Hello,

We sell electronics kits whose modules press together like dress studs. Children of eight and up now want those circuits to drive about. We need a coding robot car: a four-wheeled car that carries a base grid, takes a snap circuit on top and is driven and programmed from a phone. We plan 20,000 a year.

It must take our present modules. The grid has 10 by 7 pegs at 28 mm pitch, each 3.8 mm across and 4 mm high. The studs have a 4 mm ball, and one layer of modules is 7.2 mm. The modules run on 9 V, from cells sold in any shop. The showpiece circuit drives the car, lights lamps, has one lamp answer to daylight, and sounds a horn whose pitch the child sets.

With the grid empty, the car must fit within 310 x 220 mm in plan. With the showpiece circuit on, it may stand 190 mm high and weigh 1.4 kg with cells. It should also carry a 0.4 kg payload anywhere on the grid, and turn round within a 0.5 m circle on a hard floor. Speed should be 0.15 to 0.3 m/s. It runs indoors, on hard floors and low carpet, so nothing underneath may hang lower than 7 mm.

A child should be able to lift the grid off by hand with a circuit on it, and lock it back on. One switch must stop everything. We want the drive to be seen working. The cells may be reached only with a tool, and EN IEC 62115 for electric toys applies: a reversed cell or a blocked wheel must not overheat anything.

We mould plastics and stamp and head small metal parts, and we assemble by hand. We have no deep-drawing presses and no plastic welding.

Regards,
Product manager, construction toys

## Design

**What the circuit asks of the car**

1. **The grid sets the plan size.** Ten by seven pegs at 28 mm span 252 x 168 mm. With 13.5 to 14 mm beyond the outer pegs, the plate is 279 x 196 mm. Everything else goes underneath.

2. **Two load cases govern.** The car is estimated at 1.2 kg with cells and showpiece circuit, so it weighs 1.6 kg with the payload. The worst wheel load comes with the payload on a grid corner: 2.9 N of the car's weight + 3.9 N x 1.57 x 1.14 = 10 N. The worst drive load is turning on the spot.

**Staying upright and turning in 0.5 m**

3. **Four fixed wheels, steered by driving one side against the other.** The wheelbase is 130 mm and the track 153 mm.
   - Steered front wheels at 30 degrees put the rear axle's middle on a 225 mm radius. The grid's outer front corner then sweeps a circle of about 760 mm, which is too wide.
   - Two driven wheels and a central castor turn tightly enough, but tip. With 0.4 kg on the corner at the castor end, the payload has 0.4 x 122 = 49 kg mm against the car's 1.2 x 33 = 40.
   - With four wheels the same payload has 0.4 x 74.5 = 30 kg mm about the axle, against 1.2 x 65 = 78.

4. **One motor per side, geared to both wheels.** Two motors need only a dual bridge in the controller. Each lies across the body under the roof, above the cells.

**Torque for scrubbing tyres**

5. **A 128:1 spur train.** The stages are 8:40, 8:44, 44:64 and 20:64. The idler drives a second gear toward each wheel, so both wheels turn alike.
   - Need: with friction at 0.8, a turn on the spot takes 0.8 x 15.7 N / 2 x 65/76.5 x 0.038 m = 0.20 N m a side with the payload in the middle, and 0.15 without. With the payload at a side edge, the heavier side can need up to 0.8 x 10.4 N x 0.038 m = 0.32, where its wheels slip.
   - Available: the size 140 motor gives 6.5 mN m at 0.75 A. About 0.52 A reaches it when stalled, so 4.5 mN m x 128 x 0.65 gives 0.37 N m at the wheels, taken as 0.36.
   - Continuous rating: 0.12 N m a side. Turning is therefore short-time duty.
   - Speed: 8,300 rpm / 128 = 65 rpm, or 0.26 m/s on 76 mm tyres, unloaded.

6. **Teeth and shafts.** If one wheel takes the whole stall torque, its gear tooth sees 0.36 / 0.0256 = 14 N over a 4 mm face at module 0.8, about 10 MPa, and the 20-tooth pinion's about 14. Moulded acetal bears some 25 in fatigue. The 4 mm steel wheel shaft overhangs its outer bearing by 17.5 mm, and a turn on the spot adds up to 8 N sideways at the floor: (10 N x 17.5 + 8 N x 38) / 6.28 mm³ = 76 MPa, about half such steel's fatigue limit.

7. **The gears run between two mouldings.** An ABS gear plate and a smoked polycarbonate side housing hold the pins and shafts between them. The clear housing lets the drive be seen. The motor and the first gear's pin both locate in the plate, so the finest mesh depends little on how two mouldings line up.

8. **Long mouldings get one round seat and one slot.** The housing's dowels stand 196 mm apart. A 0.3 % difference in shrinkage is 0.6 mm there, so the rear dowel has a round seat and the front one a seat 1.2 mm longer than wide. The slot keeps its height, so the front dowel still carries its wheel. The gear plate is located in the same way across its diagonal.

**Power that a child can reach only with a tool**

9. **Six AA cells, lying across the car in a bay open from below.** A 9 V block is smaller, but holds about 0.5 Ah. Two motors at their rating take 0.4 A, which would empty it within about an hour. The door hooks in at the rear and is held by one captive screw.

10. **Faults are caught where they start.** Plastic shoulders stand 0.6 to 0.7 mm proud of each plus contact, so a cell's 1 mm cap reaches it and a reversed cell's flat end does not. A 1.1 A resettable fuse guards the pack. A 0.25 A one lies against each motor can. It trips at about 0.5 A, so a stall's 0.52 A barely trips it and weaker cells may not: a stall cut-out in the controller must be worked out before release.

**A grid that locks without tools**

11. **Four turning locks in the grid's own holes.** The grid has 54 hexagonal holes, 18.4 mm across flats, which also save about 47 g. A hexagonal head 18 mm across passes the hole, turns 30 degrees and overlaps the flats by 0.96 mm. Clips at the grid's long edges would have to reach 20 mm out beyond the side housings. A wave washer compressed by 0.5 mm at 50 N/mm holds each lock with 25 N. The heads stand 1.5 mm above the grid, and module trays start at 1.7 mm, so a module can lie over them. Whether a child can grip heads so low is to be tested; if not, they need finger recesses.

**Two million studs a year**

12. **Studs hold the modules together.** A car has 101 studs, about two million a year, so they are headed in brass. In a module, each stud's hollow tail rivets the coloured face, the solder tag or board, and the socket in one stroke. A tray then clips on from below, which needs no welding. The sockets are drawn cups, so they are bought.

13. **The circuit meets the body at six studs on the rear panel:** two for the battery and two for each motor. The showpiece's slide switch cuts every load, but a child can wire round it in another circuit. A second switch of the same kind therefore stands in the body, between the pack's fuse and the battery-plus stud, where no circuit can bypass it. It bears 2 A; both motors stalled take 1 A. It is riveted to the rear wall beside the panel, so the slide that moulds the studs' holes moulds its slot too.

**Making**

- ABS, injection moulded: lower body, top cover, door, gear plates, hubs, locks, links, most faces and trays.
- Polycarbonate, injection moulded: side housings, grid, and the light sensor's face and tray.
- Acetal, injection moulded: all gears. All but the motor pinions have 0.6 degrees of draft in their bores, outside any press seat, and a 1.6 mm gate pad clear of the thrust faces.
- TPE, injection moulded: tyres. The core that forms the hidden pockets is drawn first, so the tread can fold inward out of the mould.
- PVC: lead heads, moulded over crimped terminals.
- Stamped: steel cell contacts, brass link strips and tags.
- Headed: studs and wheel shafts.
- Made outside: coiled cell springs and circuit boards.
- Bought: motors, sockets, pins, screws, fuses, plugs, lamps, switches, slide resistor and loudspeaker.

**Wiring**

- Six wires run from the rear panel through a comb on the floor. Two go to the battery and four to the motors' sockets. The battery's plus wire starts at the body's switch, which a short wire joins to the stud.
- Each motor has a keyed two-pole plug.
- Coloured flying leads of 0.2 mm² join the panel to the circuit.

**Assembly**

1. Clip the motor to its gear plate; press on the pinion; solder the fuse, capacitor and wires.
2. Press the wheel gears on their shafts, and stretch the tyres over the hubs.
3. Lay the side housing down; add pins, axles and gears; screw on the plate.
4. Press on the wheels with an anvil behind each shaft's open inner end, then fit their screws.
5. Rivet the switch to the lower body, then fit the studs, tags, contacts and wires.
6. Screw on both drives and plug in the motors.
7. Lay the grid on the cover, fit the locks through both, and screw the cover down from below.
8. Load the cells, close the door and build the circuit.

For service, six screws free the cover. The motor then unplugs, and two more screws release a complete side drive.

**Check against the brief**

- Plan size, grid empty: met, 279 x 196 mm. The tyres span 189 mm.
- Height: met, 168.5 mm at the loudspeaker.
- Mass: 1.2 kg estimated, to be weighed.
- Payload: stable at any corner. Turning torque is met for short turns with it in the middle, at 0.20 N m against 0.36. At a side edge, 0.32 is close to the stall, and cells at 1.2 V give only 0.36 x 7.2 / 9 = 0.29: a higher ratio or a stronger motor must be worked out. It is then to be tested, as are heating and fuse trips, since both exceed the 0.12 continuous rating.
- Turning circle: met by the sums, at a corner by only 14 mm; to be tested. With the load near the middle, the grid sweeps 341 mm, the rear leads at most 353 and the showpiece's loop of links 367. With the payload at a front corner, the front axle carries 12.1 N and the rear 3.6 N, so the car pivots about a point on the front axle, 19 mm off centre where the friction of the four wheels balances. Leads that reach 205 mm behind the car's middle would then sweep 2 x √(270² + 74²) = 560 mm. They are therefore kept short enough to reach no more than 155 mm, which gives at most 2 x √(220² + 103²) = 486 mm with the outermost lead 84 mm off centre. That 14 mm margin rests on an assumed friction: the leads must be shortened if the car sweeps wider.
- Speed: top limit met at 0.26 m/s unloaded; speed on carpet to be tested.
- Underside: met unloaded, 8.5 mm at the gear troughs; the hollow tyres' squash is to be tested, and their ribs stiffened if it passes 1.5 mm under 10 N.
- Module fit: met for 3.8 x 4 mm pegs, 28 mm pitch, 4 mm balls and 7.2 mm layers; the buyer must say whether the present modules clear the 1.5 mm lock heads.
- 9 V supply (6 x 1.5 V), visible drive: met.
- Phone control, by a Bluetooth module in the controller, the lamps, one in series with the light sensor, and the horn with its pitch slider: to be tested. Both circuit boards are still drawn bare; their parts and software must be worked out first.
- Grid off by hand with its circuit: missed for the showpiece. The controller covers the rear two locks and must come off first. Circuits that leave all four free can be lifted off whole, once their leads are pulled from the rear panel. The showpiece must be laid out afresh with its controller between the front and rear locks; whether the other modules then leave all four heads free has to be worked out. The model that follows still lacks this layout, and must not be released before it is in.
- One switch: met. The body's switch cuts off the battery-plus stud, and with it every load in any circuit.
- Cells behind a tool: met. EN IEC 62115: to be tested, once the stall cut-out is worked out.
- Volume: the moulded, stamped and headed parts suit 20,000 a year.

Other weak spots: programmed turns are timed, so they vary with floor and cells. The greased plastic bearings have no seals, and their life is to be tested. In the showpiece, one loop of links reaches 85 mm beyond the grid's left edge and can catch on furniture. The new layout must bring it inside.

design.py (build123d, millimetres) builds the pieces and their assembly, and ends with product, the parts list, where each made piece names the folder of its shop programs. Part 1 of 3:

FILE: design.py
"""Snap-module coding rover: a skid-steered car that carries a base grid with a circuit of press-stud modules."""

import functools
import math
from collections import namedtuple

from build123d import *


# ---- Moulding
WALL = 2
DRAFT = 1
BORE_DRAFT = 0.6
LEAD_IN = 0.3
PLAY = 0.2  # a side, between mouldings

# ---- Body: x forward, z up, w the distance from the centre plane
FLOOR, ROOF = 23, 90.5
REAR_TOP, REAR_KNEE, NOSE = (-130, 68), (-129.5, 37.5), (130, 50)
PROFILE = [(-119, FLOOR), (106, FLOOR), (127, 42), NOSE, (92, ROOF), (-105, ROOF), REAR_TOP, REAR_KNEE]
SEAM_REAR, SEAM_FRONT = REAR_TOP[1] - 1, NOSE[1] - 1
BODY_W, HOUSING_W, HOUSING_TOP = 54, 78, ROOF - 0.2
WHEELBASE, AXLE_Z, ARCH_R = 130, 38, 44
TROUGH_W, TROUGH_R, TROUGH_Z = 37, 29.5, 19.5
SIDE_SCREWS, SCREW_RECESS, LUG_LENGTH = [(-114, 30), (114.5, 38.5)], 6.6, 8
DOWELS, DOWEL_D, DOWEL_LENGTH, DOWEL_SEAT = [(-98, 30), (98, 30)], 3, 5, 3.15  # they locate each side housing and carry its wheels' load
SIDE_SLOT = 1.2  # the rear dowel's seat is round; the front one and the front screw's hole are this much longer than wide
PANEL_HALF, PANEL_SUNK, FLUTE_W, FLUTE_DEPTH, FLUTES = 36, 0.5, 12, 0.6, (-36, -12, 12, 36)
LABEL_X, LABEL, LABEL_SUNK = -73, (17, 37), 0.3
SPRUE_ROOM, SPRUE_SUNK = 9, 0.7  # in the roof, under the grid's gate
TOWERS = [(x, y) for x in (-108, -63, 63) for y in (-27, 27)]
TOWER_TOP, TOWER_D, PILOT_DEPTH = 76, 11.4, 1.5
SCREW_D, SCREW_PILOT, SCREW_CLEAR, BOSS_D = 2.6, 2.1, 2.9, 5.4  # 2.6 mm thread-forming screws
PLATE_STOPS, PLATE_GROOVES, ROOF_RIBS, RIB_DEPTH = (-48, 0, 48), ((-70, -16), (16, 70)), (-40, 40), 3.5
COMB_X, COMB_TOP, COMB_SLOTS = -85, 46, (-12.5, -7.5, -2.5, 2.5, 7.5, 12.5)
PLUG_X, PLUG_Y, PLUG_PITCH, PLUG_SOCKET, PLUG_BODY, PLUG_DEPTH = -30, (0, 12), 2, (11, 7.6, 5.6), (7, 5.8, 3.6), 5  # the motors' two-pole plugs of 2 mm pitch
PANEL_LEAN = math.degrees(math.atan2(REAR_KNEE[0] - REAR_TOP[0], REAR_TOP[1] - REAR_KNEE[1]))
PANEL_SNAPS = {"B+": (-27, 59.5), "B-": (-27, 44), "R+": (9, 59.5), "R-": (9, 44), "L+": (27, 59.5), "L-": (27, 44)}
SWITCH_FROM_PLUS = (-7, -21.5)  # the body's switch, up and across from the battery-plus stud: beside the sunk panel and clear of the solder tags

# ---- Battery bay for six AA cells (IEC LR6, 14.5 x 50.5 at most)
CELL_D, CELL_LENGTH, CELL_PITCH, CELL_Z = 14.3, 50.3, 16, 33
CELL_X = [(k - 2.5) * CELL_PITCH for k in range(6)]
BAY_X, BAY_Y, BAY_TOP = 3 * CELL_PITCH, 28, 41
REBATE_REAR, REBATE_FRONT, REBATE_Y = -54.5, 53.5, 31
DOOR_PLAY, DOOR_SLIDE, DOOR_SCREW_X = 0.2, 2.2, 56.5
DOOR_TAB_Y, DOOR_TAB_W = 17, 8
DOOR_NECK_D, DOOR_NECK, DOOR_THREAD, DOOR_COLLAR = 1.9, 8.5, 5.5, 2.25  # the door's screw is captive: its neck runs in a hole smaller than its thread
SCOOP, SCOOP_W = 12, 16  # a fingertip's room beside the first cell
CONTACT_T, CONTACT_H, CONTACT_W, PIP_D, PIP_H = 0.38, 15.6, 13.5, 1.5, 1.1
LIP_GAP, LIP_T, SHOULDER_GAP = 1, 1.15, 6.4  # shoulders stand 0.7 proud of each plus pip: they pass a cell's cap (IEC LR6, 1 high at least) and stop its flat end
TAIL_W, TAIL_BEND, TAIL_FLAT, TAIL_EYE, EYE_EDGE = 3, 0.4, 4, 1.6, 2
TAIL_ROOT = BAY_TOP + WALL - CELL_Z - TAIL_BEND
TAIL_TIP = TAIL_ROOT + math.pi / 2 * (TAIL_BEND + CONTACT_T / 2) + TAIL_FLAT
SPRING_D, SPRING_WIRE, SPRING_FREE = 4.8, 0.5, 6.6
CONTACT_FACE = BAY_Y - CONTACT_T
SPRING_FITTED = 2 * CONTACT_FACE - PIP_H - CELL_LENGTH
MINUS_SIDE = [1 if k % 2 == 0 else -1 for k in range(6)]
LINK_CONTACTS = [(x + CELL_PITCH / 2, side) for x, side in zip(CELL_X[:-1], MINUS_SIDE)]
END_CONTACTS = [(CELL_X[0], -1), (CELL_X[-1], -1)]

# ---- Gear train, 8:40, 8:44, 44:64, 20:64
PRESSURE_ANGLE, THINNING = 20, 0.08
FLOAT = 0.1  # the pinions stand this much closer: under load the gears move apart on their pins
Teeth = namedtuple("Teeth", "count module shift w0 w1")
PINION = Teeth(8, 0.6, 0.5, 39.9, 46)  # pressed on flush with the end of the motor's shaft
FIRST_WHEEL, FIRST_PINION = Teeth(40, 0.6, -0.5, 40, 42.7), Teeth(8, 0.8, 0.5, 43, 47.5)
IDLER = Teeth(44, 0.8, -0.5, 43.5, 47)
SECOND_WHEEL, SECOND_PINION = Teeth(64, 0.8, 0.5, 43.5, 47), Teeth(20, 0.8, 0, 47, 52.2)
FINAL = Teeth(64, 0.8, 0, 47.9, 51.9)
GEAR_HUB_W0, GEAR_HUB_W1, GEAR_WEB, END_PLAY = 39.8, 52.4, 1.6, 0.2
GEAR_WAIST, KNURL = (GEAR_HUB_W0 + GEAR_HUB_W1) / 2, 6
GATE_PAD, PIN_GATE_R, AXLE_GATE_R = 1.6, 3.9, 5.2  # each gear is fed through a pad beside its hub, 1.8 clear of the plate
COLLAR_D, COLLAR_W = 6.5, GEAR_HUB_W1 - 1.2  # the wheel gear is pressed up to the shaft's collar
PIN_D, PIN_SEAT, PIN_W, LONG_PIN, SHORT_PIN = 2.5, 2.55, 36, 40, 20  # ISO 2338 pins
SHAFT_D, SHAFT_W0, SHAFT_W1, SHAFT_THREAD, SHAFT_DRILLED = 4, 34.5, 75, 5.5, 7
RUNNING, TIGHT = 0.2, 0.04
PLATE_W, PLATE_BOSS_W, PLATE_FOOT, PLATE_HALF, PLATE_KNEE, SADDLE = 36, 34.5, 73, 84, 70, 10
PLATE_POSTS = [(side * x, z) for x, z in ((27, 29.5), (78, 76)) for side in (-1, 1)]
ROUND_POST, *FREE_POSTS, SLOT_POST = PLATE_POSTS  # a round socket locates the plate and a slotted one across the diagonal clocks it
POST_COLLAR, PLATE_SLOT, FREE_CLEAR = 8.2, 0.9, 3.4  # the other two posts only clamp it, through wide holes
MOTOR_D, MOTOR_LENGTH, MOTOR_BOSS, MOTOR_HOLES, MOTOR_SHAFT, MOTOR_TAGS = 21, 25, 6.15, 10, 2, 15  # size 140 motor, with two plain 2 mm holes
ARM_W, ARM_T, ARM_BARB, ARM_CATCH = 6, 2.2, 0.7, PLATE_W - MOTOR_LENGTH - PLAY  # the motor's two snap arms
ARM_ROOT, ARM_NECK, ARM_WINDOW = MOTOR_D / 2 + 0.4, MOTOR_D / 2 + 0.1, MOTOR_D / 2 - 2.2


def centres(a, b):
    return a.module * (a.count + b.count) / 2


def apex(a, from_a, b, from_b):
    """The point left of the line a to b at those distances from its ends."""
    span = math.dist(a, b)
    turn = math.atan2(b[1] - a[1], b[0] - a[0]) + math.acos((from_a**2 + span**2 - from_b**2) / (2 * from_a * span))
    return a[0] + from_a * math.cos(turn), a[1] + from_a * math.sin(turn)


IDLER_AT = (0, AXLE_Z + 4.5)
FIRST_AT = (0, IDLER_AT[1] + centres(FIRST_PINION, IDLER) - FLOAT)
MOTOR_AT = (0, FIRST_AT[1] + centres(PINION, FIRST_WHEEL) - FLOAT)
AXLES = [(-WHEELBASE / 2, AXLE_Z), (WHEELBASE / 2, AXLE_Z)]
SECOND_X, SECOND_Z = apex(IDLER_AT, centres(IDLER, SECOND_WHEEL), AXLES[1], centres(SECOND_PINION, FINAL))
SECONDS = [(-SECOND_X, SECOND_Z), (SECOND_X, SECOND_Z)]

# ---- Wheels
TYRE_R, TYRE_WIDTH, TYRE_W, TYRE_WALL, LUG_H, LUGS = 38, 35, 76.5, 2, 1.5, 24
TYRE_RIBS, TYRE_RIB = 8, 1.8
RIM_D, RIM_W, BARREL_D, BARREL_W, BARREL_BORE = 45, 93, 42.4, 60, 38
BEAD_HALF, BEAD_D = RIM_W - WALL - TYRE_W, 40.6  # the sleeve is stretched 3.6 % and slips at 0.8 N m, before the teeth give
NAVE_D, SPOKES, SPOKE_T, NUT_CIRCLE = 22, 6, 2, 12

# ---- Base grid and its locks
PITCH, COLUMNS, ROWS = 28, 10, 7
DECK_L, DECK_W, DECK_T, DECK_R = 279, 196, 2.5, 6
DECK_TOP = ROOF + DECK_T
HEX_AF, HEX_LEAD_IN, PEG_D, PEG_H = 18.4, 0.7, 3.8, 4
LOCKS = [(x, y) for x in (3 * PITCH, -3 * PITCH) for y in (-PITCH / 2, PITCH / 2)]  # the rear pair lies under the controller
LOCK_TURN, LOCK_HEAD, LOCK_AF, LOCK_CORNER = 30, 1.5, HEX_AF - 2 * PLAY, 1.5  # the heads are low enough for a module to lie over them
LOCK_STEM, LOCK_LUG, LOCK_LUG_R, LOCK_LUG_ARC, WAVE_GAP = 5.1, 1.6, 7.8, 40, 0.6
LOCK_UNDER, LOCK_END = DECK_TOP + 0.15, ROOF - WALL - WAVE_GAP

# ---- Press studs; heights count from a socket's mouth
LAYER = 7.2
SOCKET_D, SOCKET_H, SOCKET_T, SOCKET_MOUTH = 8.4, 4.8, 0.3, 4.4
SOCKET_ROOM = SOCKET_D + 0.5
S_WIRE, S_RING, S_GAP, S_Z = 0.5, 3.3, 3.3, 0.8  # the socket's S-spring, drawn free: its legs press on a stud's ball or a peg with 3 N
S_UNDER = 0.7  # the legs lie this far under the ball's middle, on its slope, and draw the socket onto the stud's flange with 2 N
FLANGE_D, FLANGE_T, BALL_D, BALL_Z, NECK_D = 7, 0.4, 4, S_Z + S_UNDER, 3.6
SHANK_D, SHANK_BORE, SHANK_DEPTH, FLARE_T, SNAP_HOLE = 3, 2.2, 1.6, 0.3, 3.1
FLARE_D = BALL_D  # the setting anvil passes the mouth and the spring as a ball does
TOP = LAYER - FLANGE_T
GRIP = TOP - SOCKET_H + SOCKET_T

# ---- Modules, links and leads
MODULE_L, MODULE_W, MODULE_R, CORNER_R, NOTCH_R = 71, 20, 6, 8, 3.5
TRAY_BOTTOM, TRAY_FLOOR, TRAY_RIM, TRAY_LEDGE, FACE_INSET = 1.7, 1.1, 1.1, 2, 1.2
HOOK_W, HOOK_T, HOOK_TIP, BARB, WINDOW_W, WINDOW_TOP = 3.4, 1, 2.6, 0.3, 4, 4
CATCH_SPAN, CATCH_SLOT = 20, 1.1  # a slot frees the tray's wall at each hook: it bows over the barb with 7 N and 1.3 % of strain
PROP_L, PROP_T = 3, 1.2  # ribs in the tray under a lamp or transistor
BAR_HOOKS_X, BLOCK_HOOKS_X, SLANT_HOOK = 17.5, 19, 14
BOARD_T, BOARD_INSET = 0.8, 2.4
CONTROLLER_BOX, CONTROLLER_BOX_AT, TONE_BOX, TONE_BOX_AT, BOX_WALL = (47, 33, 14), (-10.5, 0), (36, 26, 13.5), (0, 7), 1.5
LOBE_D, LINK_NECK, LINK_BOTTOM, LINK_WALL, STRIP_W, STRIP_T = 13.5, 8, 1.8, 1.3, 5.2, 0.3
HEAD_D, HEAD_BOTTOM, HEAD_TAB, HEAD_TAB_W, WIRE_D, WIRE_Z = 14, 2.3, 14.5, 6, 1.4, 4.4
RING_D, CRIMP_D, CRIMP_FROM, CRIMP_TO, WIRE_END = 7.4, 2.2, 5.6, 10.5, 8  # the terminal inside a lead's head
TAG_D, TAG_LENGTH, FUSE_LEGS, PANEL_WASHER = 5.2, 16, 5, 0.5
LEAD_D, LAMP_D, LAMP_FLANGE, LAMP_FLANGE_T = 0.5, 5, 5.8, 1
LEAD_Z = SOCKET_H - 0.3
RESISTOR_SPAN, TUBE_D, TUBE_H, TRANSISTOR_D, TRANSISTOR_FLAT, TRANSISTOR_AT = 12, 12.5, 10.5, 4.8, 1.4, (0, -5.4)
SWITCH_Y, SWITCH_EYES, SWITCH_TRAVEL, SWITCH_TAGS = 4.5, 20, 4, (0, 4)
SLIDER_Y, SLIDER_SCREWS, SLIDER_TRAVEL, SLIDER_SET = 2, 20, 22, -10.5
SLIDER_PINS = [(-15.5, SLIDER_Y), (15.5, SLIDER_Y), (-5.5, SLIDER_Y - 2.5)]  # the wiper's pin stands clear of the peg under the module
DRUM_D, DRUM_DEPTH, DRUM_Z, DRUM_WALL, GRILLE_D = 53, 24, 41.8, 1.6, 47
NECK_W, NECK_FRONT, TENON, DIAMOND, DIAMOND_PITCH = 21, 8, 5, (5.4, 3.4), (5.3, 3.05)
CLIPS = [(-7, 1), (7, 1), (-15, -1), (15, -1)]
CLIP_W, CLIP_Z = 4.5, -9
DRIVER_D, DRIVER_H, DRIVER_TAGS = 45, 9, [(-4, -15), (4, -15)]
PAD_D, PAD_T, PAD_SQUEEZE = 16, 2, 0.6

BASE = (Align.CENTER, Align.CENTER, Align.MIN)
SIDE = Plane.XZ


# ---------------------------------------------------------------- features used throughout

def post(d, z0, z1, mode=Mode.ADD, draft=BORE_DRAFT):
    """A round boss or cored hole, d across at z0, that narrows toward z1."""
    end = d / 2 - abs(z1 - z0) * math.tan(math.radians(draft))
    radii = (d / 2, end) if z1 > z0 else (end, d / 2)
    with Locations((0, 0, min(z0, z1))):
        if draft:
            Cone(*radii, abs(z1 - z0), align=BASE, mode=mode)
        else:
            Cylinder(d / 2, abs(z1 - z0), align=BASE, mode=mode)


def disc(d, z0, z1, mode=Mode.ADD):
    post(d, z0, z1, mode, draft=0)


def cored(d, waist, *mouths):
    """A moulded bore, d across at its waist, that widens toward each mouth and ends in a lead-in."""
    for mouth in mouths:
        post(d, waist, mouth, Mode.SUBTRACT, -BORE_DRAFT)
        lead_in(d + 2 * abs(mouth - waist) * math.tan(math.radians(BORE_DRAFT)), mouth, waist)


def lead_in(d, mouth, toward, size=LEAD_IN):
    post(d + 2 * size, mouth, mouth + math.copysign(2 * size, toward - mouth), Mode.SUBTRACT, 45)


def slab(x0, x1, y0, y1, z0, z1, mode=Mode.ADD):
    with Locations(((x0 + x1) / 2, (y0 + y1) / 2, (z0 + z1) / 2)):
        Box(abs(x1 - x0), abs(y1 - y0), abs(z1 - z0), mode=mode)


def rise(sketch, z0, z1, mode=Mode.ADD, draft=0):
    """Extrudes a sketch from z0 to z1, narrowing by the draft."""
    faces = [Pos(0, 0, z0) * (face if face.normal_at().Z * (z1 - z0) > 0 else -face) for face in sketch.faces()]
    extrude(faces, amount=abs(z1 - z0), taper=draft, mode=mode)


def rib(x0, x1, y0, y1, z0, z1, mode=Mode.ADD, draft=BORE_DRAFT):
    """A drafted block with its root at z0."""
    with BuildSketch() as plan:
        with Locations(((x0 + x1) / 2, (y0 + y1) / 2)):
            Rectangle(abs(x1 - x0), abs(y1 - y0))
    rise(plan.sketch, z0, z1, mode, draft)


def oblong(d, travel):
    """A slot, d wide, drawn out along x by the travel; round if there is none."""
    with BuildSketch() as s:
        SlotCenterToCenter(travel, d) if travel else Circle(d / 2)
    return s.sketch


def wire(*points, mode=Mode.ADD):
    """A component's lead, bent through the points."""
    with BuildLine() as path:
        FilletPolyline(*points, radius=LEAD_D) if len(points) > 2 else Line(*points)
    with BuildSketch(Plane(points[0], z_dir=Vector(points[1]) - Vector(points[0]))) as section:
        Circle(LEAD_D / 2)
    sweep(section.sketch, path.wire(), mode=mode)


def turned(points):
    """Revolves an (r, z) outline about z."""
    with BuildSketch(Plane.XZ) as outline:
        Polygon(*points, align=None)
    revolve(outline.sketch, Axis.Z)


# ---------------------------------------------------------------- body

@functools.cache
def profile(inset=0):
    """The body seen from the side."""
    with BuildSketch() as s:
        Polygon(*PROFILE, align=None)
        if inset:
            offset(amount=-inset, kind=Kind.INTERSECTION)
    return s.sketch


@functools.cache
def belly(inset=0):
    """The gear trough that hangs under the floor, seen from the side."""
    with BuildSketch() as s:
        with Locations(*AXLES):
            Circle(TROUGH_R - inset)
        with Locations((0, TROUGH_Z + inset)):
            Rectangle(WHEELBASE, AXLE_Z - TROUGH_Z, align=(Align.CENTER, Align.MIN))
        split(bisect_by=Plane.XZ.offset(-FLOOR - WALL), keep=Keep.TOP)
    return s.sketch


@functools.cache
def trough(inset=0, reach=BODY_W):
    """The right gear trough as a solid; its inner wall is drafted."""
    with BuildPart() as p:
        extrude(SIDE * belly(inset), amount=reach, dir=(0, -1, 0))
        lean = math.radians(2 * DRAFT)
        split(bisect_by=Plane((0, -TROUGH_W - inset, FLOOR), z_dir=(0, -math.cos(lean), math.sin(lean))))
    return p.part


@functools.cache
def across(inset=0, half=BODY_W):
    with BuildPart() as p:
        extrude(SIDE * profile(inset), amount=half, both=True)
    return p.part


def body_skin(mode):
    """The centre body's wall: INTERSECT keeps what lies under the seam, SUBTRACT what lies above."""
    add(across())
    add(across(WALL), mode=Mode.SUBTRACT)
    with BuildSketch(SIDE) as under:
        Polygon((-140, 0), (140, 0), (140, SEAM_FRONT), (0, SEAM_FRONT), (0, SEAM_REAR), (-140, SEAM_REAR), align=None)
    extrude(under.sketch, amount=BODY_W + 1, both=True, mode=mode)


def panel(name):
    """The place of a rear panel snap: on the sunk outer face, z outward, x up."""
    y, z = PANEL_SNAPS[name]
    x = REAR_KNEE[0] + PANEL_SUNK - (z - REAR_KNEE[1]) * math.tan(math.radians(PANEL_LEAN))
    return Location((x, y, z), (0, -90 - PANEL_LEAN, 0))


def rebate(grow=0):
    with BuildSketch() as s:
        with Locations(((REBATE_REAR + REBATE_FRONT) / 2, 0)):
            RectangleRounded(REBATE_FRONT - REBATE_REAR + 2 * grow, 2 * (REBATE_Y + grow), 2 + grow)
        with Locations((DOOR_SCREW_X - 1, 0)):
            SlotOverall(16 + 2 * grow, 10 + 2 * grow)
        add(scoop(1.5 + grow))
    return s.sketch


def scoop(grow=0):
    with BuildSketch() as s:
        with Locations((-BAY_X, 0)):
            RectangleRounded(2 * (SCOOP + grow), SCOOP_W + 2 * grow, 6 + grow)
    return s.sketch


def screw_pocket(grow=0):
    """Takes the thread of the undone door screw while the door slides."""
    with BuildSketch() as s:
        with Locations((DOOR_SCREW_X + DOOR_SLIDE / 2, 0)):
            SlotCenterToCenter(DOOR_SLIDE, SCREW_CLEAR + 2 * (PLAY + grow))
    return s.sketch


def rear_slope(y):
    """A place on the slope under the rear panel: x down the slope, z into the body."""
    top, foot = (Vector(x, y, z) for x, z in (REAR_KNEE, PROFILE[0]))
    return Location(Plane((top + foot) / 2, x_dir=foot - top, z_dir=(foot - top).cross(Vector(0, 1, 0))))


@functools.cache
def make_lower_body():
    inside, roof, neck_end = FLOOR + WALL, BAY_TOP + WALL, FLOOR + DOOR_NECK
    flare = (BAY_TOP - inside) * math.tan(math.radians(BORE_DRAFT))
    with BuildPart() as p:
        body_skin(Mode.INTERSECT)
        add([trough(), mirror(trough(), Plane.XZ, mode=Mode.PRIVATE)])
        add([trough(WALL), mirror(trough(WALL), Plane.XZ, mode=Mode.PRIVATE)], mode=Mode.SUBTRACT)
        # sunk rear panel, flutes in the slope under it, and the label's recess
        with Locations(panel("R+") * Pos(0, -PANEL_SNAPS["R+"][0])):
            slab(-30, 5.5, -PANEL_HALF, PANEL_HALF, 0, WALL, Mode.SUBTRACT)
        with Locations(*[rear_slope(y) for y in FLUTES]):
            slab(-12, 12, -FLUTE_W / 2, FLUTE_W / 2, -1, FLUTE_DEPTH, Mode.SUBTRACT)
        with Locations((LABEL_X, 0, FLOOR)):
            Box(*LABEL, 2 * LABEL_SUNK, mode=Mode.SUBTRACT)
        # battery bay
        rise(rebate(WALL), inside, inside + WALL)
        rib(-BAY_X - WALL, BAY_X + WALL, -BAY_Y - WALL, BAY_Y + WALL, inside + WALL, roof)
        rise(scoop(WALL), inside + WALL, roof, draft=BORE_DRAFT)
        rise(screw_pocket(1.5), inside + WALL, neck_end + 1.5, draft=BORE_DRAFT)
        with Locations((DOOR_SCREW_X, 0)):
            post(BOSS_D + 0.2, neck_end + 1.5, neck_end + DOOR_THREAD + 1)
            disc(SCREW_PILOT, neck_end, neck_end + DOOR_THREAD + 1, Mode.SUBTRACT)
        rise(screw_pocket(), inside, neck_end, Mode.SUBTRACT, BORE_DRAFT)
        rise(rebate(), FLOOR, inside, Mode.SUBTRACT)
        rise(scoop(), inside, BAY_TOP, Mode.SUBTRACT, BORE_DRAFT)
        rib(-BAY_X - flare, BAY_X + flare, -BAY_Y - flare, BAY_Y + flare, inside, BAY_TOP, Mode.SUBTRACT)
        for x, side in LINK_CONTACTS:  # dividers; each leaves a slit for the link contact that crosses its end
            rib(x - 0.65, x + 0.65, side * (CONTACT_FACE - PIP_H - PLAY), -side * (BAY_Y + 1), BAY_TOP, CELL_Z - 4)
        tied = CELL_PITCH / 2 + 0.3
        lips = [(CELL_X[-1], -1, edge * (CONTACT_W / 2 - 0.8), edge * tied) for edge in (-1, 1)]  # over both edges of the minus end contact
        for k, (x, side) in enumerate(zip(CELL_X, MINUS_SIDE)):  # shoulders beside each plus pip; one stops short of a link contact's middle pip
            lips += [(x, -side, SHOULDER_GAP / 2, tied), (x, -side, -SHOULDER_GAP / 2, 2 - tied if k else -tied)]
        for x, side, start, end in lips:
            rib(x + start, x + end, side * (BAY_Y - LIP_GAP), side * (BAY_Y - LIP_GAP - LIP_T), BAY_TOP, CELL_Z - 2)
        for x, side in END_CONTACTS:  # a pit keeps the soldered tip of each end tail off the plastic
            slab(x - 3, x + 3, side * (BAY_Y - 2.2), side * (BAY_Y - 8), roof - 0.7, roof, Mode.SUBTRACT)
        for y in PLUG_Y:  # each motor's socket lies between two ribs
            for side in -1, 1:
                edge = y + side * (PLUG_SOCKET[1] / 2 + 0.1)
                slab(PLUG_X - PLUG_SOCKET[0], PLUG_X, edge, edge + side * 1.2, roof, roof + 3)
        for x, side in LINK_CONTACTS + END_CONTACTS:  # slots for their tails
            slab(x - TAIL_W / 2 - PLAY, x + TAIL_W / 2 + PLAY, side * BAY_Y, side * (BAY_Y - 1), BAY_TOP, BAY_TOP + WALL, Mode.SUBTRACT)
        for y in -DOOR_TAB_Y, DOOR_TAB_Y:
            slab(REBATE_REAR, REBATE_REAR + 2 * DOOR_SLIDE, y - DOOR_TAB_W / 2 - DOOR_PLAY, y + DOOR_TAB_W / 2 + DOOR_PLAY, inside, inside + WALL, Mode.SUBTRACT)
        # towers for the cover's screws
        with Locations(*TOWERS):
            post(TOWER_D, inside, TOWER_TOP + PILOT_DEPTH, draft=DRAFT)
            post(TOWER_D - 2 * WALL, FLOOR, TOWER_TOP - WALL, Mode.SUBTRACT, DRAFT)
            disc(SCREW_CLEAR, TOWER_TOP - WALL, TOWER_TOP, Mode.SUBTRACT)
            disc(BOSS_D + 2 * PLAY, TOWER_TOP, TOWER_TOP + PILOT_DEPTH, Mode.SUBTRACT)
            lead_in(BOSS_D + 2 * PLAY, TOWER_TOP + PILOT_DEPTH, TOWER_TOP, 2 * LEAD_IN)
        # stops for the gear plates and a comb for the wires
        for side in -1, 1:
            for x in PLATE_STOPS:
                slab(x - 6, x + 6, side * (PLATE_W - PLAY - 1.3), side * (PLATE_W - PLAY), inside, inside + 2.5)
        rib(COMB_X - 0.9, COMB_X + 0.9, -16, 16, inside, COMB_TOP)
        for y in COMB_SLOTS:
            slab(COMB_X - 1, COMB_X + 1, y - 0.9, y + 0.9, COMB_TOP - 3, COMB_TOP, Mode.SUBTRACT)
        add(side_bosses())
        with Locations(*[panel(name).position for name in PANEL_SNAPS]):
            Cylinder(SNAP_HOLE / 2 + 0.05, 3 * WALL, rotation=(0, 90, 0), mode=Mode.SUBTRACT)
        with Locations(BODY_SWITCH):
            switch_holes(1)
    return p.part


SIDE_LUGS = [(at, SCREW_PILOT, 0, BOSS_D / 2) for at in SIDE_SCREWS] + [(at, DOWEL_SEAT, travel, DOWEL_D) for at, travel in zip(DOWELS, (0, SIDE_SLOT))]


def side_bosses():
    """The lugs on the floor that take the side housings' screws and dowels."""
    with BuildPart() as p:
        for (x, z), hole, travel, half in SIDE_LUGS:
            for side in -1, 1:
                rib(x - half - travel / 2, x + half + travel / 2, side * (BODY_W - LUG_LENGTH), side * BODY_W, FLOOR, z + half)
            extrude(SIDE * Pos(x, z) * oblong(hole, travel), amount=BODY_W, both=True, mode=Mode.SUBTRACT)
        add(across(WALL / 2), mode=Mode.INTERSECT)
    return p.part


def hexagon(across_flats, corner=0):
    with BuildSketch() as s:
        RegularPolygon(across_flats / 2, 6, major_radius=False)
        if corner:
            fillet(s.vertices(), corner)
    return s.sketch


def cover_ribs():
    """Screw posts, stiffeners and the grooves for the gear plates under the cover."""
    ceiling = ROOF - WALL / 2
    edge, cheek = ceiling - RIB_DEPTH, 1.4
    with BuildSketch(Plane.YZ) as groove:  # two cheeks that flare toward the plate
        for face, way in (PLATE_W - PLAY, -1), (PLATE_W + WALL + PLAY, 1):
            for side in -1, 1:
                corners = (0, ceiling), (0, edge + 1.2), (0.7, edge), (cheek, edge), (cheek, ceiling)
                Polygon(*[(side * (face + way * across_it), z) for across_it, z in corners[::side * way]], align=None)
    with BuildPart() as p:
        with Locations(*TOWERS):
            post(BOSS_D + 0.3, ceiling, TOWER_TOP)
        for x0, x1 in PLATE_GROOVES:
            extrude(Pos(x0, 0, 0) * groove.sketch, amount=x1 - x0, dir=(1, 0, 0))
        for x in ROOF_RIBS:
            slab(x - 0.6, x + 0.6, -PLATE_W + 1, PLATE_W - 1, ceiling - RIB_DEPTH, ceiling)
        add(across(WALL / 2), mode=Mode.INTERSECT)
    return p.part


def lug_arc(start=0, end=0):
    """The centre line of a lock's stop lug, with its ends turned on by those angles."""
    return Edge.make_circle(LOCK_LUG_R, start_angle=180 - LOCK_LUG_ARC / 2 + start, end_angle=180 + LOCK_LUG_ARC / 2 + end)


@functools.cache
def make_top_cover():
    slack = math.degrees(PLAY / LOCK_LUG_R)
    with BuildPart() as p:
        body_skin(Mode.SUBTRACT)
        add(cover_ribs())
        with Locations(*TOWERS):
            disc(SCREW_PILOT, TOWER_TOP, TOWER_TOP + 8.5, Mode.SUBTRACT)
        disc(SPRUE_ROOM, ROOF - SPRUE_SUNK, ROOF, Mode.SUBTRACT)
        with BuildSketch() as seats:  # bore and stop slot of each lock
            with Locations(*LOCKS):
                Circle((LOCK_STEM + RUNNING) / 2)
                SlotArc(lug_arc(slack, LOCK_TURN - slack), LOCK_LUG + 2 * PLAY)
        rise(seats.sketch, ROOF - WALL, ROOF, Mode.SUBTRACT)
    return p.part


@functools.cache
def make_battery_door():
    top, rear = FLOOR + WALL, REBATE_REAR + DOOR_PLAY
    with BuildPart() as p:
        with BuildSketch() as plan:
            add(rebate(-DOOR_PLAY))
            add(Pos(-DOOR_SLIDE, 0) * rebate(-DOOR_PLAY), mode=Mode.INTERSECT)
        rise(plan.sketch, FLOOR, top)
        with BuildSketch(SIDE) as tab:
            catch = top + WALL + DOOR_PLAY
            Polygon((rear, top), (rear - 0.05, catch), (rear - DOOR_SLIDE, catch), (rear - DOOR_SLIDE, catch + 1.5), (rear + 1.5, catch + 1.5), (rear + 1.8, top), align=None)
        for y in -DOOR_TAB_Y, DOOR_TAB_Y:
            extrude(Pos(0, y) * tab.sketch, amount=DOOR_TAB_W / 2, both=True)
            slab(-BAY_X + 3, BAY_X - 4, y - 0.6, y + 0.6, top, CELL_Z - CELL_D / 2 - 0.15)
        with Locations((DOOR_SCREW_X, 0)):
            disc(DOOR_COLLAR, FLOOR, top, Mode.SUBTRACT)
    return p.part


def housing_room():
    """The hollow of a side housing: inside its rim and round its wheel arches."""
    with BuildPart() as p:
        rise(profile(WALL), BODY_W, HOUSING_W - WALL + 0.2, draft=DRAFT)
        with Locations(*AXLES):
            post(2 * (ARCH_R + WALL), HOUSING_W, BODY_W, Mode.SUBTRACT, DRAFT)
        x, z = SIDE_SCREWS[0]  # a web ties the rear screw's tube to the floor and the arch
        rib(x - 3.4, x + 8, FLOOR, z, HOUSING_W, BODY_W - 1, Mode.SUBTRACT)
    return p.part


@functools.cache
def make_right_housing():
    """x forward, y up, z outward."""
    floor, pin_end = BODY_W + WALL, PIN_W + LONG_PIN + END_PLAY
    thrust = GEAR_HUB_W1 + END_PLAY
    with BuildPart() as p:
        with BuildSketch() as outline:
            add(profile())
            split(bisect_by=Plane.XZ.offset(-HOUSING_TOP), keep=Keep.TOP)
            fillet(outline.vertices(), 1.5)
        rise(outline.sketch, BODY_W, HOUSING_W, draft=DRAFT)
        fillet(p.edges().group_by(Axis.Z)[-1], 0.8)
        with BuildSketch() as pad:  # carries the body's flutes on over the rear slope
            slope = Vector(REAR_KNEE) - Vector(PROFILE[0])
            with Locations(Location(Vector(PROFILE[0]) + slope / 2, math.degrees(math.atan2(slope.Y, slope.X)))):
                Rectangle(slope.length - 2, 2 * FLUTE_DEPTH)
        rise(pad.sketch, BODY_W, BODY_W + FLUTE_W, draft=DRAFT)
        with Locations(*AXLES):
            post(2 * ARCH_R, HOUSING_W, floor, Mode.SUBTRACT, DRAFT)
        add(housing_room(), mode=Mode.SUBTRACT)
        rise(belly(), BODY_W, floor)
        with Locations(*DOWELS):
            post(DOWEL_D, BODY_W, BODY_W - DOWEL_LENGTH + 0.8)
            post(DOWEL_D - 0.1, BODY_W - DOWEL_LENGTH + 0.8, BODY_W - DOWEL_LENGTH, draft=40)
        with Locations(*SIDE_SCREWS):  # sunk screws
            post(8.8, pin_end, BODY_W)
            post(SCREW_RECESS, HOUSING_W, floor, Mode.SUBTRACT)
        for at, travel in zip(SIDE_SCREWS, (0, SIDE_SLOT)):
            rise(Pos(*at) * oblong(SCREW_CLEAR, travel), BODY_W, floor, Mode.SUBTRACT)
        rib(-0.7, 0.7, IDLER_AT[1], FIRST_AT[1], pin_end, BODY_W + 10)
        with Locations(IDLER_AT, FIRST_AT):  # tubes for the long pins, whose ends show outside
            post(6, pin_end, thrust)
            disc(PIN_SEAT, pin_end - WALL, pin_end, Mode.SUBTRACT)
            cored(PIN_SEAT, pin_end - WALL, thrust)
            disc(2, pin_end, HOUSING_W, Mode.SUBTRACT)
            disc(4, HOUSING_W - 0.6, HOUSING_W, Mode.SUBTRACT)
        with Locations(*SECONDS):
            disc(6, thrust, BODY_W)
            disc(6, floor, floor + 1.5)
            cored(PIN_SEAT, PIN_W + SHORT_PIN + END_PLAY, thrust)
        with Locations(*AXLES):  # wheel bearings with silicone grease, 65 rpm at 0.3 MPa
            disc(8, thrust, BODY_W)
            post(8, floor, BARREL_W - 1)
            cored(SHAFT_D + RUNNING, BODY_W, thrust, BARREL_W - 1)
        with Locations(*PLATE_POSTS):
            post(BOSS_D + 0.3, BODY_W, PLATE_W + WALL)
            disc(SCREW_PILOT, PLATE_W + WALL, PLATE_W + WALL + 7.5, Mode.SUBTRACT)
            post(2.8, floor, PLATE_W + WALL + 9, Mode.SUBTRACT)
    return p.part


@functools.cache
def make_left_housing():
    with BuildPart() as p:
        add(mirror(make_right_housing(), Plane.YZ, mode=Mode.PRIVATE))
    return p.part


def motor_arm():
    """Runs along the can and hooks behind it."""
    tip, barb = ARM_CATCH - 2.8, MOTOR_D / 2 - ARM_BARB
    with BuildPart() as p:
        with BuildSketch(Plane.XZ):
            Polygon((ARM_ROOT, PLATE_W), (ARM_NECK, ARM_CATCH), (barb, ARM_CATCH), (barb, ARM_CATCH - 0.7), (ARM_ROOT, tip), (ARM_ROOT + 1.3, tip), (ARM_ROOT + ARM_T, PLATE_W), align=None)
        extrude(amount=ARM_W / 2, both=True)
        rib(0, MOTOR_D, -ARM_W / 2, ARM_W / 2, PLATE_W, tip, Mode.INTERSECT)
    return p.part


@functools.cache
def make_gear_plate():
    arm = motor_arm()
    face, thrust, bottom, top = PLATE_W + WALL, GEAR_HUB_W0 - END_PLAY, FLOOR + WALL + PLAY, ROOF - WALL - PLAY
    with BuildPart() as p:
        with BuildSketch() as outline:
            Polygon((-PLATE_FOOT, bottom), (PLATE_FOOT, bottom), (PLATE_HALF, PLATE_KNEE), (PLATE_HALF, top), (-PLATE_HALF, top), (-PLATE_HALF, PLATE_KNEE), align=None)
            fillet(outline.vertices(), 4)
        rise(outline.sketch, PLATE_W, face)
        with Locations(MOTOR_AT):  # saddle under the motor's can
            post(MOTOR_D + 3.6, PLATE_W, PLATE_W - SADDLE)
        slab(-14, 14, MOTOR_AT[1] - ARM_W / 2 - WALL, MOTOR_AT[1] + 14, PLATE_W - SADDLE, PLATE_W, Mode.SUBTRACT)
        with Locations(IDLER_AT, FIRST_AT, *SECONDS):
            disc(5.6, PLATE_BOSS_W, thrust)
            cored(PIN_SEAT, PIN_W - END_PLAY, thrust)
        with Locations(MOTOR_AT):
            post(MOTOR_D + 0.3, PLATE_W - SADDLE, PLATE_W, Mode.SUBTRACT)
            disc(MOTOR_BOSS + 0.1, PLATE_W, face, Mode.SUBTRACT)
            lead_in(MOTOR_BOSS + 0.1, PLATE_W, face)
            with GridLocations(MOTOR_HOLES, 0, 2, 1):  # pegs in the motor's holes take its torque
                post(2 - PLAY, PLATE_W, PLATE_W - 1.5)
            with PolarLocations(0, 2):
                slab(ARM_WINDOW, ARM_ROOT, -ARM_W / 2 - 0.5, ARM_W / 2 + 0.5, PLATE_W, face, Mode.SUBTRACT)
        with Locations(MOTOR_AT), PolarLocations(0, 2):
            add(arm)
        with Locations(*AXLES):
            disc(8, PLATE_BOSS_W, thrust)
            cored(SHAFT_D + RUNNING, PLATE_W, PLATE_BOSS_W, thrust)
        diagonal, mouth = Vector(SLOT_POST) - Vector(ROUND_POST), face + PILOT_DEPTH
        for at, travel in (ROUND_POST, 0), (SLOT_POST, PLATE_SLOT):  # the slot points at the round socket
            place = Location(at, math.degrees(math.atan2(diagonal.Y, diagonal.X)))
            rise(place * oblong(POST_COLLAR, travel), face, mouth)
            rise(place * oblong(BOSS_D + RUNNING, travel), face, mouth, Mode.SUBTRACT)
            rise(place * oblong(BOSS_D + RUNNING + 4 * LEAD_IN, travel), mouth, mouth - 2 * LEAD_IN, Mode.SUBTRACT, 45)
            rise(place * oblong(SCREW_CLEAR, travel), PLATE_W, face, Mode.SUBTRACT)
        with Locations(*FREE_POSTS):
            disc(FREE_CLEAR, PLATE_W, face, Mode.SUBTRACT)
    return p.part


# ---------------------------------------------------------------- gears and wheels; z is the distance from the centre plane

def root_d(g):
    return g.module * (g.count - 2.5 + 2 * g.shift)


def toothed(g):
    """Involute teeth, the first on +x; the tips of the eight-tooth pinions are shortened to keep a land."""
    alpha, pitch = math.radians(PRESSURE_ANGLE), g.module * g.count / 2
    base, root = pitch * math.cos(alpha), root_d(g) / 2
    tip = pitch + g.module * (1 + g.shift - (0.2 if g.count < 12 else 0))
    involute = lambda a: math.tan(a) - a

    def flank(r, side):
        half = (math.pi / 2 + 2 * g.shift * math.tan(alpha)) / g.count - THINNING / (2 * pitch) + involute(alpha) - involute(math.acos(min(base / r, 1)))
        return r * math.cos(half), side * r * math.sin(half)

    foot, step = max(base, root), 360 / g.count
    with BuildLine() as tooth:
        for side in -1, 1:
            ThreePointArc(flank(foot, side), flank((foot + tip) / 2, side), flank(tip, side))
            if foot > root:
                Line(flank(root, side), flank(foot, side))
        Line(flank(tip, -1), flank(tip, 1))
        Line(flank(root, 1), Vector(flank(root, -1)).rotate(Axis.Z, step))
    with BuildSketch() as wheel:
        add(Face(Wire([edge.rotate(Axis.Z, k * step) for k in range(g.count) for edge in tooth.edges()])))
    rise(wheel.sketch, g.w0, g.w1)


def webbed(g, hub, holes=0, hole_d=0, gate_r=PIN_GATE_R, hub_end=GEAR_HUB_W1):
    """Thins a gear to a central web with six holes on the radius `holes`, and adds its hub and the pad for its gate."""
    middle = (g.w0 + g.w1) / 2
    disc(root_d(g) - 3.6, g.w0, middle - GEAR_WEB / 2, Mode.SUBTRACT)
    disc(root_d(g) - 3.6, middle + GEAR_WEB / 2, g.w1, Mode.SUBTRACT)
    if holes:
        with PolarLocations(holes, 6):
            disc(hole_d, g.w0, g.w1, Mode.SUBTRACT)
    post(hub, middle, GEAR_HUB_W0)
    post(hub, middle, hub_end)
    rib(hub / 2 - 0.5, gate_r + GATE_PAD / 2, -GATE_PAD / 2 - 0.1, GATE_PAD / 2 + 0.1, middle, GEAR_HUB_W0)


@functools.cache
def make_pinion():
    with BuildPart() as p:
        toothed(PINION)
        disc(MOTOR_SHAFT - TIGHT, PINION.w0, PINION.w1, Mode.SUBTRACT)
        lead_in(MOTOR_SHAFT - TIGHT, PINION.w0, PINION.w1)
    return p.part


@functools.cache
def make_first_gear():
    with BuildPart() as p:
        toothed(FIRST_WHEEL)
        webbed(FIRST_WHEEL, 5.1)
        toothed(FIRST_PINION._replace(w0=(FIRST_WHEEL.w0 + FIRST_WHEEL.w1 + GEAR_WEB) / 2))
        cored(PIN_D + RUNNING, GEAR_WAIST, GEAR_HUB_W0, GEAR_HUB_W1)
    return p.part


@functools.cache
def make_idler():
    with BuildPart() as p:
        toothed(IDLER)
        webbed(IDLER, 6, 9.5, 6)
        cored(PIN_D + RUNNING, GEAR_WAIST, GEAR_HUB_W0, GEAR_HUB_W1)
    return p.part


@functools.cache
def make_second_gear():
    web_top = (SECOND_WHEEL.w0 + SECOND_WHEEL.w1 + GEAR_WEB) / 2
    with BuildPart() as p:
        toothed(SECOND_WHEEL)
        webbed(SECOND_WHEEL, 6, 16, 10)
        toothed(SECOND_PINION._replace(w0=web_top))
        post(root_d(SECOND_PINION) - 3, SECOND_PINION.w1, web_top, Mode.SUBTRACT)
        post(6, web_top, GEAR_HUB_W1)
        cored(PIN_D + RUNNING, GEAR_WAIST, GEAR_HUB_W0, GEAR_HUB_W1)
    return p.part


@functools.cache
def make_wheel_gear():
    with BuildPart() as p:
        toothed(FINAL)
        webbed(FINAL, 8, 15.5, 10, AXLE_GATE_R, COLLAR_W)
        disc(SHAFT_D - TIGHT, COLLAR_W - KNURL, COLLAR_W, Mode.SUBTRACT)
        lead_in(SHAFT_D - TIGHT, COLLAR_W, GEAR_HUB_W0)
        cored(SHAFT_D + RUNNING, COLLAR_W - KNURL, GEAR_HUB_W0)
    return p.part


@functools.cache
def make_wheel_shaft():
    """Knurled under the wheel gear and the hub, tapped M2 for the hub's screw. The collar is its thrust face against the housing."""
    with BuildPart() as p:
        disc(SHAFT_D, SHAFT_W0, SHAFT_W1)
        chamfer(p.edges().filter_by(GeomType.CIRCLE), 0.3)
        disc(COLLAR_D, COLLAR_W, GEAR_HUB_W1)
        disc(1.6, SHAFT_W1 - SHAFT_DRILLED, SHAFT_W1, Mode.SUBTRACT)
        disc(2, SHAFT_W1 - SHAFT_THREAD, SHAFT_W1, Mode.SUBTRACT)
    return p.part


def hub_spokes():
    middle, nave_top = SHAFT_W1 + WALL / 2, SHAFT_W1 + WALL + 1.5
    with BuildPart() as p:
        for k in range(SPOKES):
            with BuildSketch() as plan:
                with Locations(Rot(0, 0, 360 / SPOKES * k) * Pos(11.5, 0)):
                    Rectangle(17, SPOKE_T)
            rise(plan.sketch, middle, RIM_W - 4, draft=BORE_DRAFT)
            rise(plan.sketch, middle, middle - 6, draft=BORE_DRAFT)
        with BuildSketch(Plane.XZ) as dish:
            Polygon((0, middle), (NAVE_D / 2 - 1, middle), (NAVE_D / 2 - 1, nave_top - 0.5), (BARREL_BORE / 2 + 1.5, RIM_W - 3), (0, RIM_W), align=None)
        revolve(dish.sketch, Axis.Z, mode=Mode.SUBTRACT)
    return p.part


@functools.cache
def make_hub():
    middle, face, flange = SHAFT_W1 + WALL / 2, SHAFT_W1 + WALL, RIM_W - WALL
    bore, barrel = BARREL_BORE / 2, BARREL_D / 2
    with BuildPart() as p:
        turned([(bore, middle), (bore + 0.2, BARREL_W), (barrel - 0.7, BARREL_W), (barrel - 0.32, BARREL_W + 1), (barrel, flange), (RIM_D / 2, flange),
                (RIM_D / 2, RIM_W - 0.5), (RIM_D / 2 - 0.5, RIM_W), (bore + 1.6, RIM_W), (bore + 0.2, RIM_W - 1.2)])
        turned([(0, SHAFT_W1), (NAVE_D / 2, SHAFT_W1), (NAVE_D / 2, face + 0.8), (NAVE_D / 2 - 0.7, face + 1.5), (NAVE_D / 2 - 1.7, face + 1.5), (NAVE_D / 2 - 2.7, face), (0, face)])
        post(8, SHAFT_W1, BARREL_W - 0.4)
        add(hub_spokes())
        with PolarLocations(NUT_CIRCLE / 2, SPOKES, 180 / SPOKES):  # moulded wheel nuts
            disc(2, face, face + 0.8)
        disc(7, face, face + 1)
        disc(4.8, face, face + 1, Mode.SUBTRACT)
        disc(SHAFT_D - TIGHT, SHAFT_W1 - KNURL, SHAFT_W1, Mode.SUBTRACT)
        cored(SHAFT_D + RUNNING, SHAFT_W1 - KNURL, BARREL_W - 0.4)
        lead_in(SHAFT_D - TIGHT, SHAFT_W1 - KNURL, SHAFT_W1, (RUNNING + TIGHT) / 2)
        disc(2.2, SHAFT_W1, face, Mode.SUBTRACT)
    return p.part


def tyre_section():
    """The carcass, (r, z) about the tyre's middle."""
    crown, edge, shoulder, half, bead = TYRE_R - LUG_H, TYRE_R - LUG_H - 0.6, 3.5, TYRE_WIDTH / 2, BEAD_D / 2
    with BuildSketch(Plane.XZ) as s:
        with BuildLine():
            for side in -1, 1:
                Polyline((bead, side * BEAD_HALF), (RIM_D / 2 + 0.3, side * BEAD_HALF), (RIM_D / 2 + 2.3, side * half), (edge - shoulder, side * half))
                TangentArc((edge - shoulder, side * half), (edge, side * (half - shoulder)), tangent=(1, 0))
            ThreePointArc((edge, shoulder - half), (crown, 0), (edge, half - shoulder))
            Line((bead, -BEAD_HALF), (bead, BEAD_HALF))
        make_face()
    return s.sketch


def tyre_room():
    """The pockets between sleeve and tread, open toward the body and parted by ribs."""
    inner, outer, half = BEAD_D / 2 + TYRE_WALL, TYRE_R - LUG_H - TYRE_WALL - 0.4, TYRE_WIDTH / 2
    flare = TYRE_WIDTH * math.tan(math.radians(BORE_DRAFT))
    with BuildPart() as p:
        turned([(inner - flare, -half - 1), (outer, -half - 1), (outer - flare, half - TYRE_WALL - 1.5), (outer - 2, half - TYRE_WALL),
                (RIM_D / 2 + 3, half - TYRE_WALL), (inner, BEAD_HALF - TYRE_WALL - 0.7)])
        with BuildSketch() as plan:
            Rectangle(TYRE_R, TYRE_RIB, align=(Align.MIN, Align.CENTER))
        for k in range(TYRE_RIBS):
            rise(Rot(0, 0, 360 / TYRE_RIBS * k) * plan.sketch, half, -half - 1, Mode.SUBTRACT, BORE_DRAFT)
    return p.part


def tyre_lug():
    """One arm of a chevron, from the crown round the shoulder."""
    half, foot = TYRE_WIDTH / 2 + 0.3, TYRE_R - 6.5
    with BuildPart() as p:
        with BuildSketch(Plane.YZ.offset(foot - 2)):
            Polygon((-7.5, 0.6), (-4.3, 0.6), (3, 9.5), (5.5, half + 1), (1, half + 1), (-1, 10.5), align=None)
        extrude(amount=10)
        with BuildSketch(Plane.XZ) as tread:
            Polygon((foot, 0), (TYRE_R, 0), (TYRE_R, half - 3.4), (TYRE_R - 2.6, half), (foot, half), align=None)
        revolve(Rot(0, 0, -20) * tread.sketch, Axis.Z, 40, mode=Mode.INTERSECT)
    return p.part


@functools.cache
def make_tyre():
    """About its own middle; its sleeve is stretched over the hub's barrel."""
    lug = tyre_lug()
    with BuildPart() as p:
        revolve(tyre_section(), Axis.Z)
        other = mirror(lug, Plane.XY, mode=Mode.PRIVATE)
        with PolarLocations(0, LUGS):
            add([lug, Rot(0, 0, 180 / LUGS) * other])
        add(tyre_room(), mode=Mode.SUBTRACT)
    return p.part

# ---------------------------------------------------------------- base grid and locks

@functools.cache
def make_deck():
    """Its top is z = 0."""
    with BuildPart() as peg:
        post(PEG_D, 0, PEG_H)
        chamfer(peg.edges().group_by(Axis.Z)[-1], 0.4)
    with BuildPart() as p:
        with BuildSketch():
            RectangleRounded(DECK_L, DECK_W, DECK_R)
        extrude(amount=-DECK_T)
        fillet(p.edges().group_by(Axis.Z)[-1], 0.6)
        with BuildSketch():
            with GridLocations(PITCH, PITCH, COLUMNS - 1, ROWS - 1):
                RegularPolygon(HEX_AF / 2, 6, major_radius=False)
        extrude(amount=-DECK_T, mode=Mode.SUBTRACT)
        for at in LOCKS:  # lead-ins under the holes that go over the locks
            rise(Pos(*at) * hexagon(HEX_AF + 2 * HEX_LEAD_IN), -DECK_T, HEX_LEAD_IN - DECK_T + 0.2, Mode.SUBTRACT, 45)
        with GridLocations(PITCH, PITCH, COLUMNS, ROWS):
            add(peg.part)
    return p.part


@functools.cache
def make_deck_lock():
    """Drawn locked, its corners over the hole's flats."""
    with BuildPart() as p:
        rise(Rot(0, 0, LOCK_TURN) * hexagon(LOCK_AF, LOCK_CORNER), LOCK_UNDER, DECK_TOP + LOCK_HEAD)
        fillet(p.edges().group_by(Axis.Z)[-1], 0.7)
        post(HEX_AF - 0.6, LOCK_UNDER, ROOF)
        post(HEX_AF - 4.9, ROOF, LOCK_UNDER, Mode.SUBTRACT)
        post(LOCK_STEM + 0.05, LOCK_UNDER, LOCK_END)
        with BuildSketch() as lug:  # runs in the cover's stop slot
            SlotArc(lug_arc(), LOCK_LUG)
        rise(lug.sketch, ROOF, ROOF - WALL + PLAY)
        post(SCREW_PILOT, LOCK_END, LOCK_END + 5.7, Mode.SUBTRACT)
    return p.part


# ---------------------------------------------------------------- contacts; flat in xy

def pips():
    """Embosses at the current locations."""
    with Locations((0, 0, CONTACT_T)):
        Cone(PIP_D / 2 + PIP_H, PIP_D / 2, PIP_H, align=BASE)
    Cone(PIP_D / 2 + PIP_H, PIP_D / 2, PIP_H, align=BASE, mode=Mode.SUBTRACT)


def cell_contact(width, count, bent):
    """A plate with a row of pips. Its tail passes through the bay's roof and is bent flat on it; the eye is the die's pilot and takes a wire."""
    inner, outer = TAIL_BEND, TAIL_BEND + CONTACT_T
    with BuildPart() as p:
        with BuildSketch():
            RectangleRounded(width, CONTACT_H, 1.5)
            Rectangle(TAIL_W, TAIL_ROOT if bent else TAIL_TIP, align=(Align.CENTER, Align.MIN))
            with Locations((0, TAIL_TIP - EYE_EDGE)):
                Circle(TAIL_EYE / 2, mode=Mode.SUBTRACT)
        extrude(amount=CONTACT_T)
        with GridLocations(CELL_PITCH / 2, 0, count, 1):
            pips()
        if bent:
            with BuildSketch(Plane.YZ):
                with Locations((TAIL_ROOT, outer)):
                    Circle(outer)
                    Circle(inner, mode=Mode.SUBTRACT)
                    Rectangle(outer, outer, align=(Align.MIN, Align.MAX), mode=Mode.INTERSECT)
                with Locations((TAIL_ROOT + inner, outer)):
                    Rectangle(CONTACT_T, TAIL_FLAT, align=Align.MIN)
            extrude(amount=TAIL_W / 2, both=True)
            with Locations((0, TAIL_ROOT + inner, outer + TAIL_FLAT - EYE_EDGE)):
                Cylinder(TAIL_EYE / 2, 4 * CONTACT_T, rotation=(90, 0, 0), mode=Mode.SUBTRACT)
    return p.part


@functools.cache
def make_link_contact(bent=True):
    return cell_contact(CELL_PITCH + CONTACT_W, 3, bent)


@functools.cache
def make_end_contact(bent=True):
    return cell_contact(CONTACT_W, 1, bent)


@functools.cache
def make_cell_spring():
    with BuildPart() as p:
        disc(SPRING_D, 0, SPRING_FITTED)
        disc(SPRING_D - 2 * SPRING_WIRE, 0, SPRING_FITTED, Mode.SUBTRACT)
    return p.part


@functools.cache
def make_solder_tag():
    with BuildPart() as p:
        with BuildSketch():
            SlotCenterPoint((TAG_LENGTH / 2, 0), (TAG_LENGTH, 0), TAG_D)
            Circle(SNAP_HOLE / 2, mode=Mode.SUBTRACT)
            with Locations((TAG_LENGTH, 0)):
                Circle(TAIL_EYE / 2, mode=Mode.SUBTRACT)
        extrude(amount=STRIP_T)
    return p.part


@functools.cache
def make_strip(snaps):
    with BuildPart() as p:
        with BuildSketch():
            SlotCenterToCenter((snaps - 1) * PITCH, STRIP_W)
            with GridLocations(PITCH, 0, snaps, 1):
                Circle(SNAP_HOLE / 2, mode=Mode.SUBTRACT)
        extrude(amount=STRIP_T)
    return p.part


@functools.cache
def make_stud(flared=True):
    """z = 0 under the flange. The hollow tail is flared inside the socket."""
    spread = FLARE_T * (FLARE_D**2 - SHANK_BORE**2) / (SHANK_D**2 - SHANK_BORE**2)
    with BuildPart() as p:
        disc(FLANGE_D, 0, FLANGE_T)
        fillet(p.edges().group_by(Axis.Z)[-1], 0.25)
        disc(NECK_D, FLANGE_T, FLANGE_T + BALL_Z)
        with Locations((0, 0, FLANGE_T + BALL_Z)):
            Sphere(BALL_D / 2)
        disc(SHANK_D, -GRIP - (0 if flared else spread), 0)
        if flared:
            disc(FLARE_D, -GRIP - FLARE_T, -GRIP)
        disc(SHANK_BORE, -GRIP - spread, SHANK_DEPTH - GRIP, Mode.SUBTRACT)
    return p.part


# ---------------------------------------------------------------- links and lead heads

def link_plan(snaps, inset=0):
    with BuildSketch() as s:
        with GridLocations(PITCH, 0, snaps, 1):
            Circle(LOBE_D / 2 - inset)
        if snaps > 1:
            Rectangle((snaps - 1) * PITCH, LINK_NECK - 2 * inset)
            fillet([v for v in s.vertices() if abs(v.Y) > 1], 1.5 + inset)
    return s.sketch


@functools.cache
def make_link(snaps):
    with BuildPart() as p:
        rise(link_plan(snaps), LINK_BOTTOM, TOP, draft=BORE_DRAFT)
        fillet(p.edges().group_by(Axis.Z)[-1], 0.8)
        rise(link_plan(snaps, LINK_WALL - 0.05), LINK_BOTTOM, SOCKET_H + (STRIP_T if snaps > 1 else 0), Mode.SUBTRACT, BORE_DRAFT)
        with GridLocations(PITCH, 0, snaps, 1):
            disc(SNAP_HOLE, SOCKET_H, TOP, Mode.SUBTRACT)
    return p.part


@functools.cache
def head_blank():
    """A lead's head with the socket's seat, before the room of its terminal and wire is taken out."""
    with BuildPart() as p:
        with BuildSketch() as plan:
            Circle(HEAD_D / 2)
            with Locations((HEAD_TAB / 2, 0)):
                RectangleRounded(HEAD_TAB, HEAD_TAB_W, 2)
            fillet([v for v in plan.vertices() if 0 < v.X < HEAD_D / 2 and abs(v.Y) > 1], 2)
        for z in TOP, HEAD_BOTTOM:
            rise(plan.sketch, WIRE_Z, z, draft=DRAFT)
        fillet(p.edges().group_by(Axis.Z)[-1], 1)
        fillet(p.edges().group_by(Axis.Z)[0], 0.6)
        disc(SOCKET_ROOM, HEAD_BOTTOM, SOCKET_H, Mode.SUBTRACT)
        disc(SNAP_HOLE, SOCKET_H, TOP, Mode.SUBTRACT)
    return p.part


def along_wire(d, x0, x1, mode=Mode.ADD):
    with Locations(((x0 + x1) / 2, 0, WIRE_Z)):
        Cylinder(d / 2, x1 - x0, rotation=(0, 90, 0), mode=mode)


@functools.cache
def make_lead_terminal():
    """Ring terminal; its barrel is crimped on the wire's core and jacket."""
    with BuildPart() as p:
        disc(RING_D, SOCKET_H, SOCKET_H + STRIP_T)
        slab(0, CRIMP_FROM + 1, -1.5, 1.5, SOCKET_H, SOCKET_H + STRIP_T)
        along_wire(CRIMP_D, CRIMP_FROM, CRIMP_TO)
        along_wire(WIRE_D, WIRE_END, CRIMP_TO, Mode.SUBTRACT)
        disc(SNAP_HOLE + 0.1, SOCKET_H, TOP, Mode.SUBTRACT)
    return p.part


@functools.cache
def make_lead_head():
    """Moulded over the terminal and the wire, which leaves along +x."""
    with BuildPart() as p:
        add(head_blank())
        add(make_lead_terminal(), mode=Mode.SUBTRACT)
        disc(SNAP_HOLE + 0.1, SOCKET_H, SOCKET_H + STRIP_T, Mode.SUBTRACT)
        along_wire(WIRE_D, WIRE_END, HEAD_TAB + 1, Mode.SUBTRACT)
    return p.part


# ---------------------------------------------------------------- modules: a white tray and a coloured face that hooks into it

def bar_plan(inset=0):
    with BuildSketch() as s:
        SlotOverall(MODULE_L - 2 * inset, MODULE_W - 2 * inset)
    return s.sketch


def slant(side, along):
    """A place on a slanted edge of the three-snap outline, y outward; along counts from its middle toward the tip."""
    return Pos(side * PITCH / 2, -PITCH / 2) * Rot(0, 0, -side * 135) * Pos(side * along, CORNER_R)


def triangle_plan(inset=0):
    with BuildSketch() as s:
        Polygon((-PITCH, 0), (0, -PITCH), (PITCH, 0), align=None)
        offset(amount=CORNER_R - inset)
        with Locations(*[place * Pos(0, 1) for place in (slant(-1, 0), slant(1, 0), Pos(-PITCH / 2, CORNER_R), Pos(PITCH / 2, CORNER_R))]):
            Circle(NOTCH_R + inset, mode=Mode.SUBTRACT)
    return s.sketch


def block_plan(width, inset=0):
    with BuildSketch() as s:
        RectangleRounded(MODULE_L - 2 * inset, width - 2 * inset, MODULE_R - inset)
    return s.sketch


def edge_hooks(width, x):
    return [Rot(0, 0, turn) * Pos(side * x, width / 2) for turn in (0, 180) for side in (-1, 1)]


# props: ribs under the module's part; aim: the point toward which its solder tags lie, if it has no board
Footprint = namedtuple("Footprint", "plan snaps pegs hooks props aim", defaults=((), None))
PEG_ROOM = PEG_D + 0.8
BAR = Footprint(bar_plan, [(-PITCH, 0), (PITCH, 0)], [(0, 0)], edge_hooks(MODULE_W, BAR_HOOKS_X), [(0, side * (PEG_ROOM + PROP_T) / 2) for side in (-1, 1)], (0, 0))
TRIANGLE = Footprint(triangle_plan, [(-PITCH, 0), (PITCH, 0), (0, -PITCH)], [(0, 0)], [slant(-1, SLANT_HOOK), slant(1, SLANT_HOOK), Pos(0, CORNER_R)],
                     [(0, TRANSISTOR_AT[1] + 0.5 + PROP_T / 2)], (0, -10))
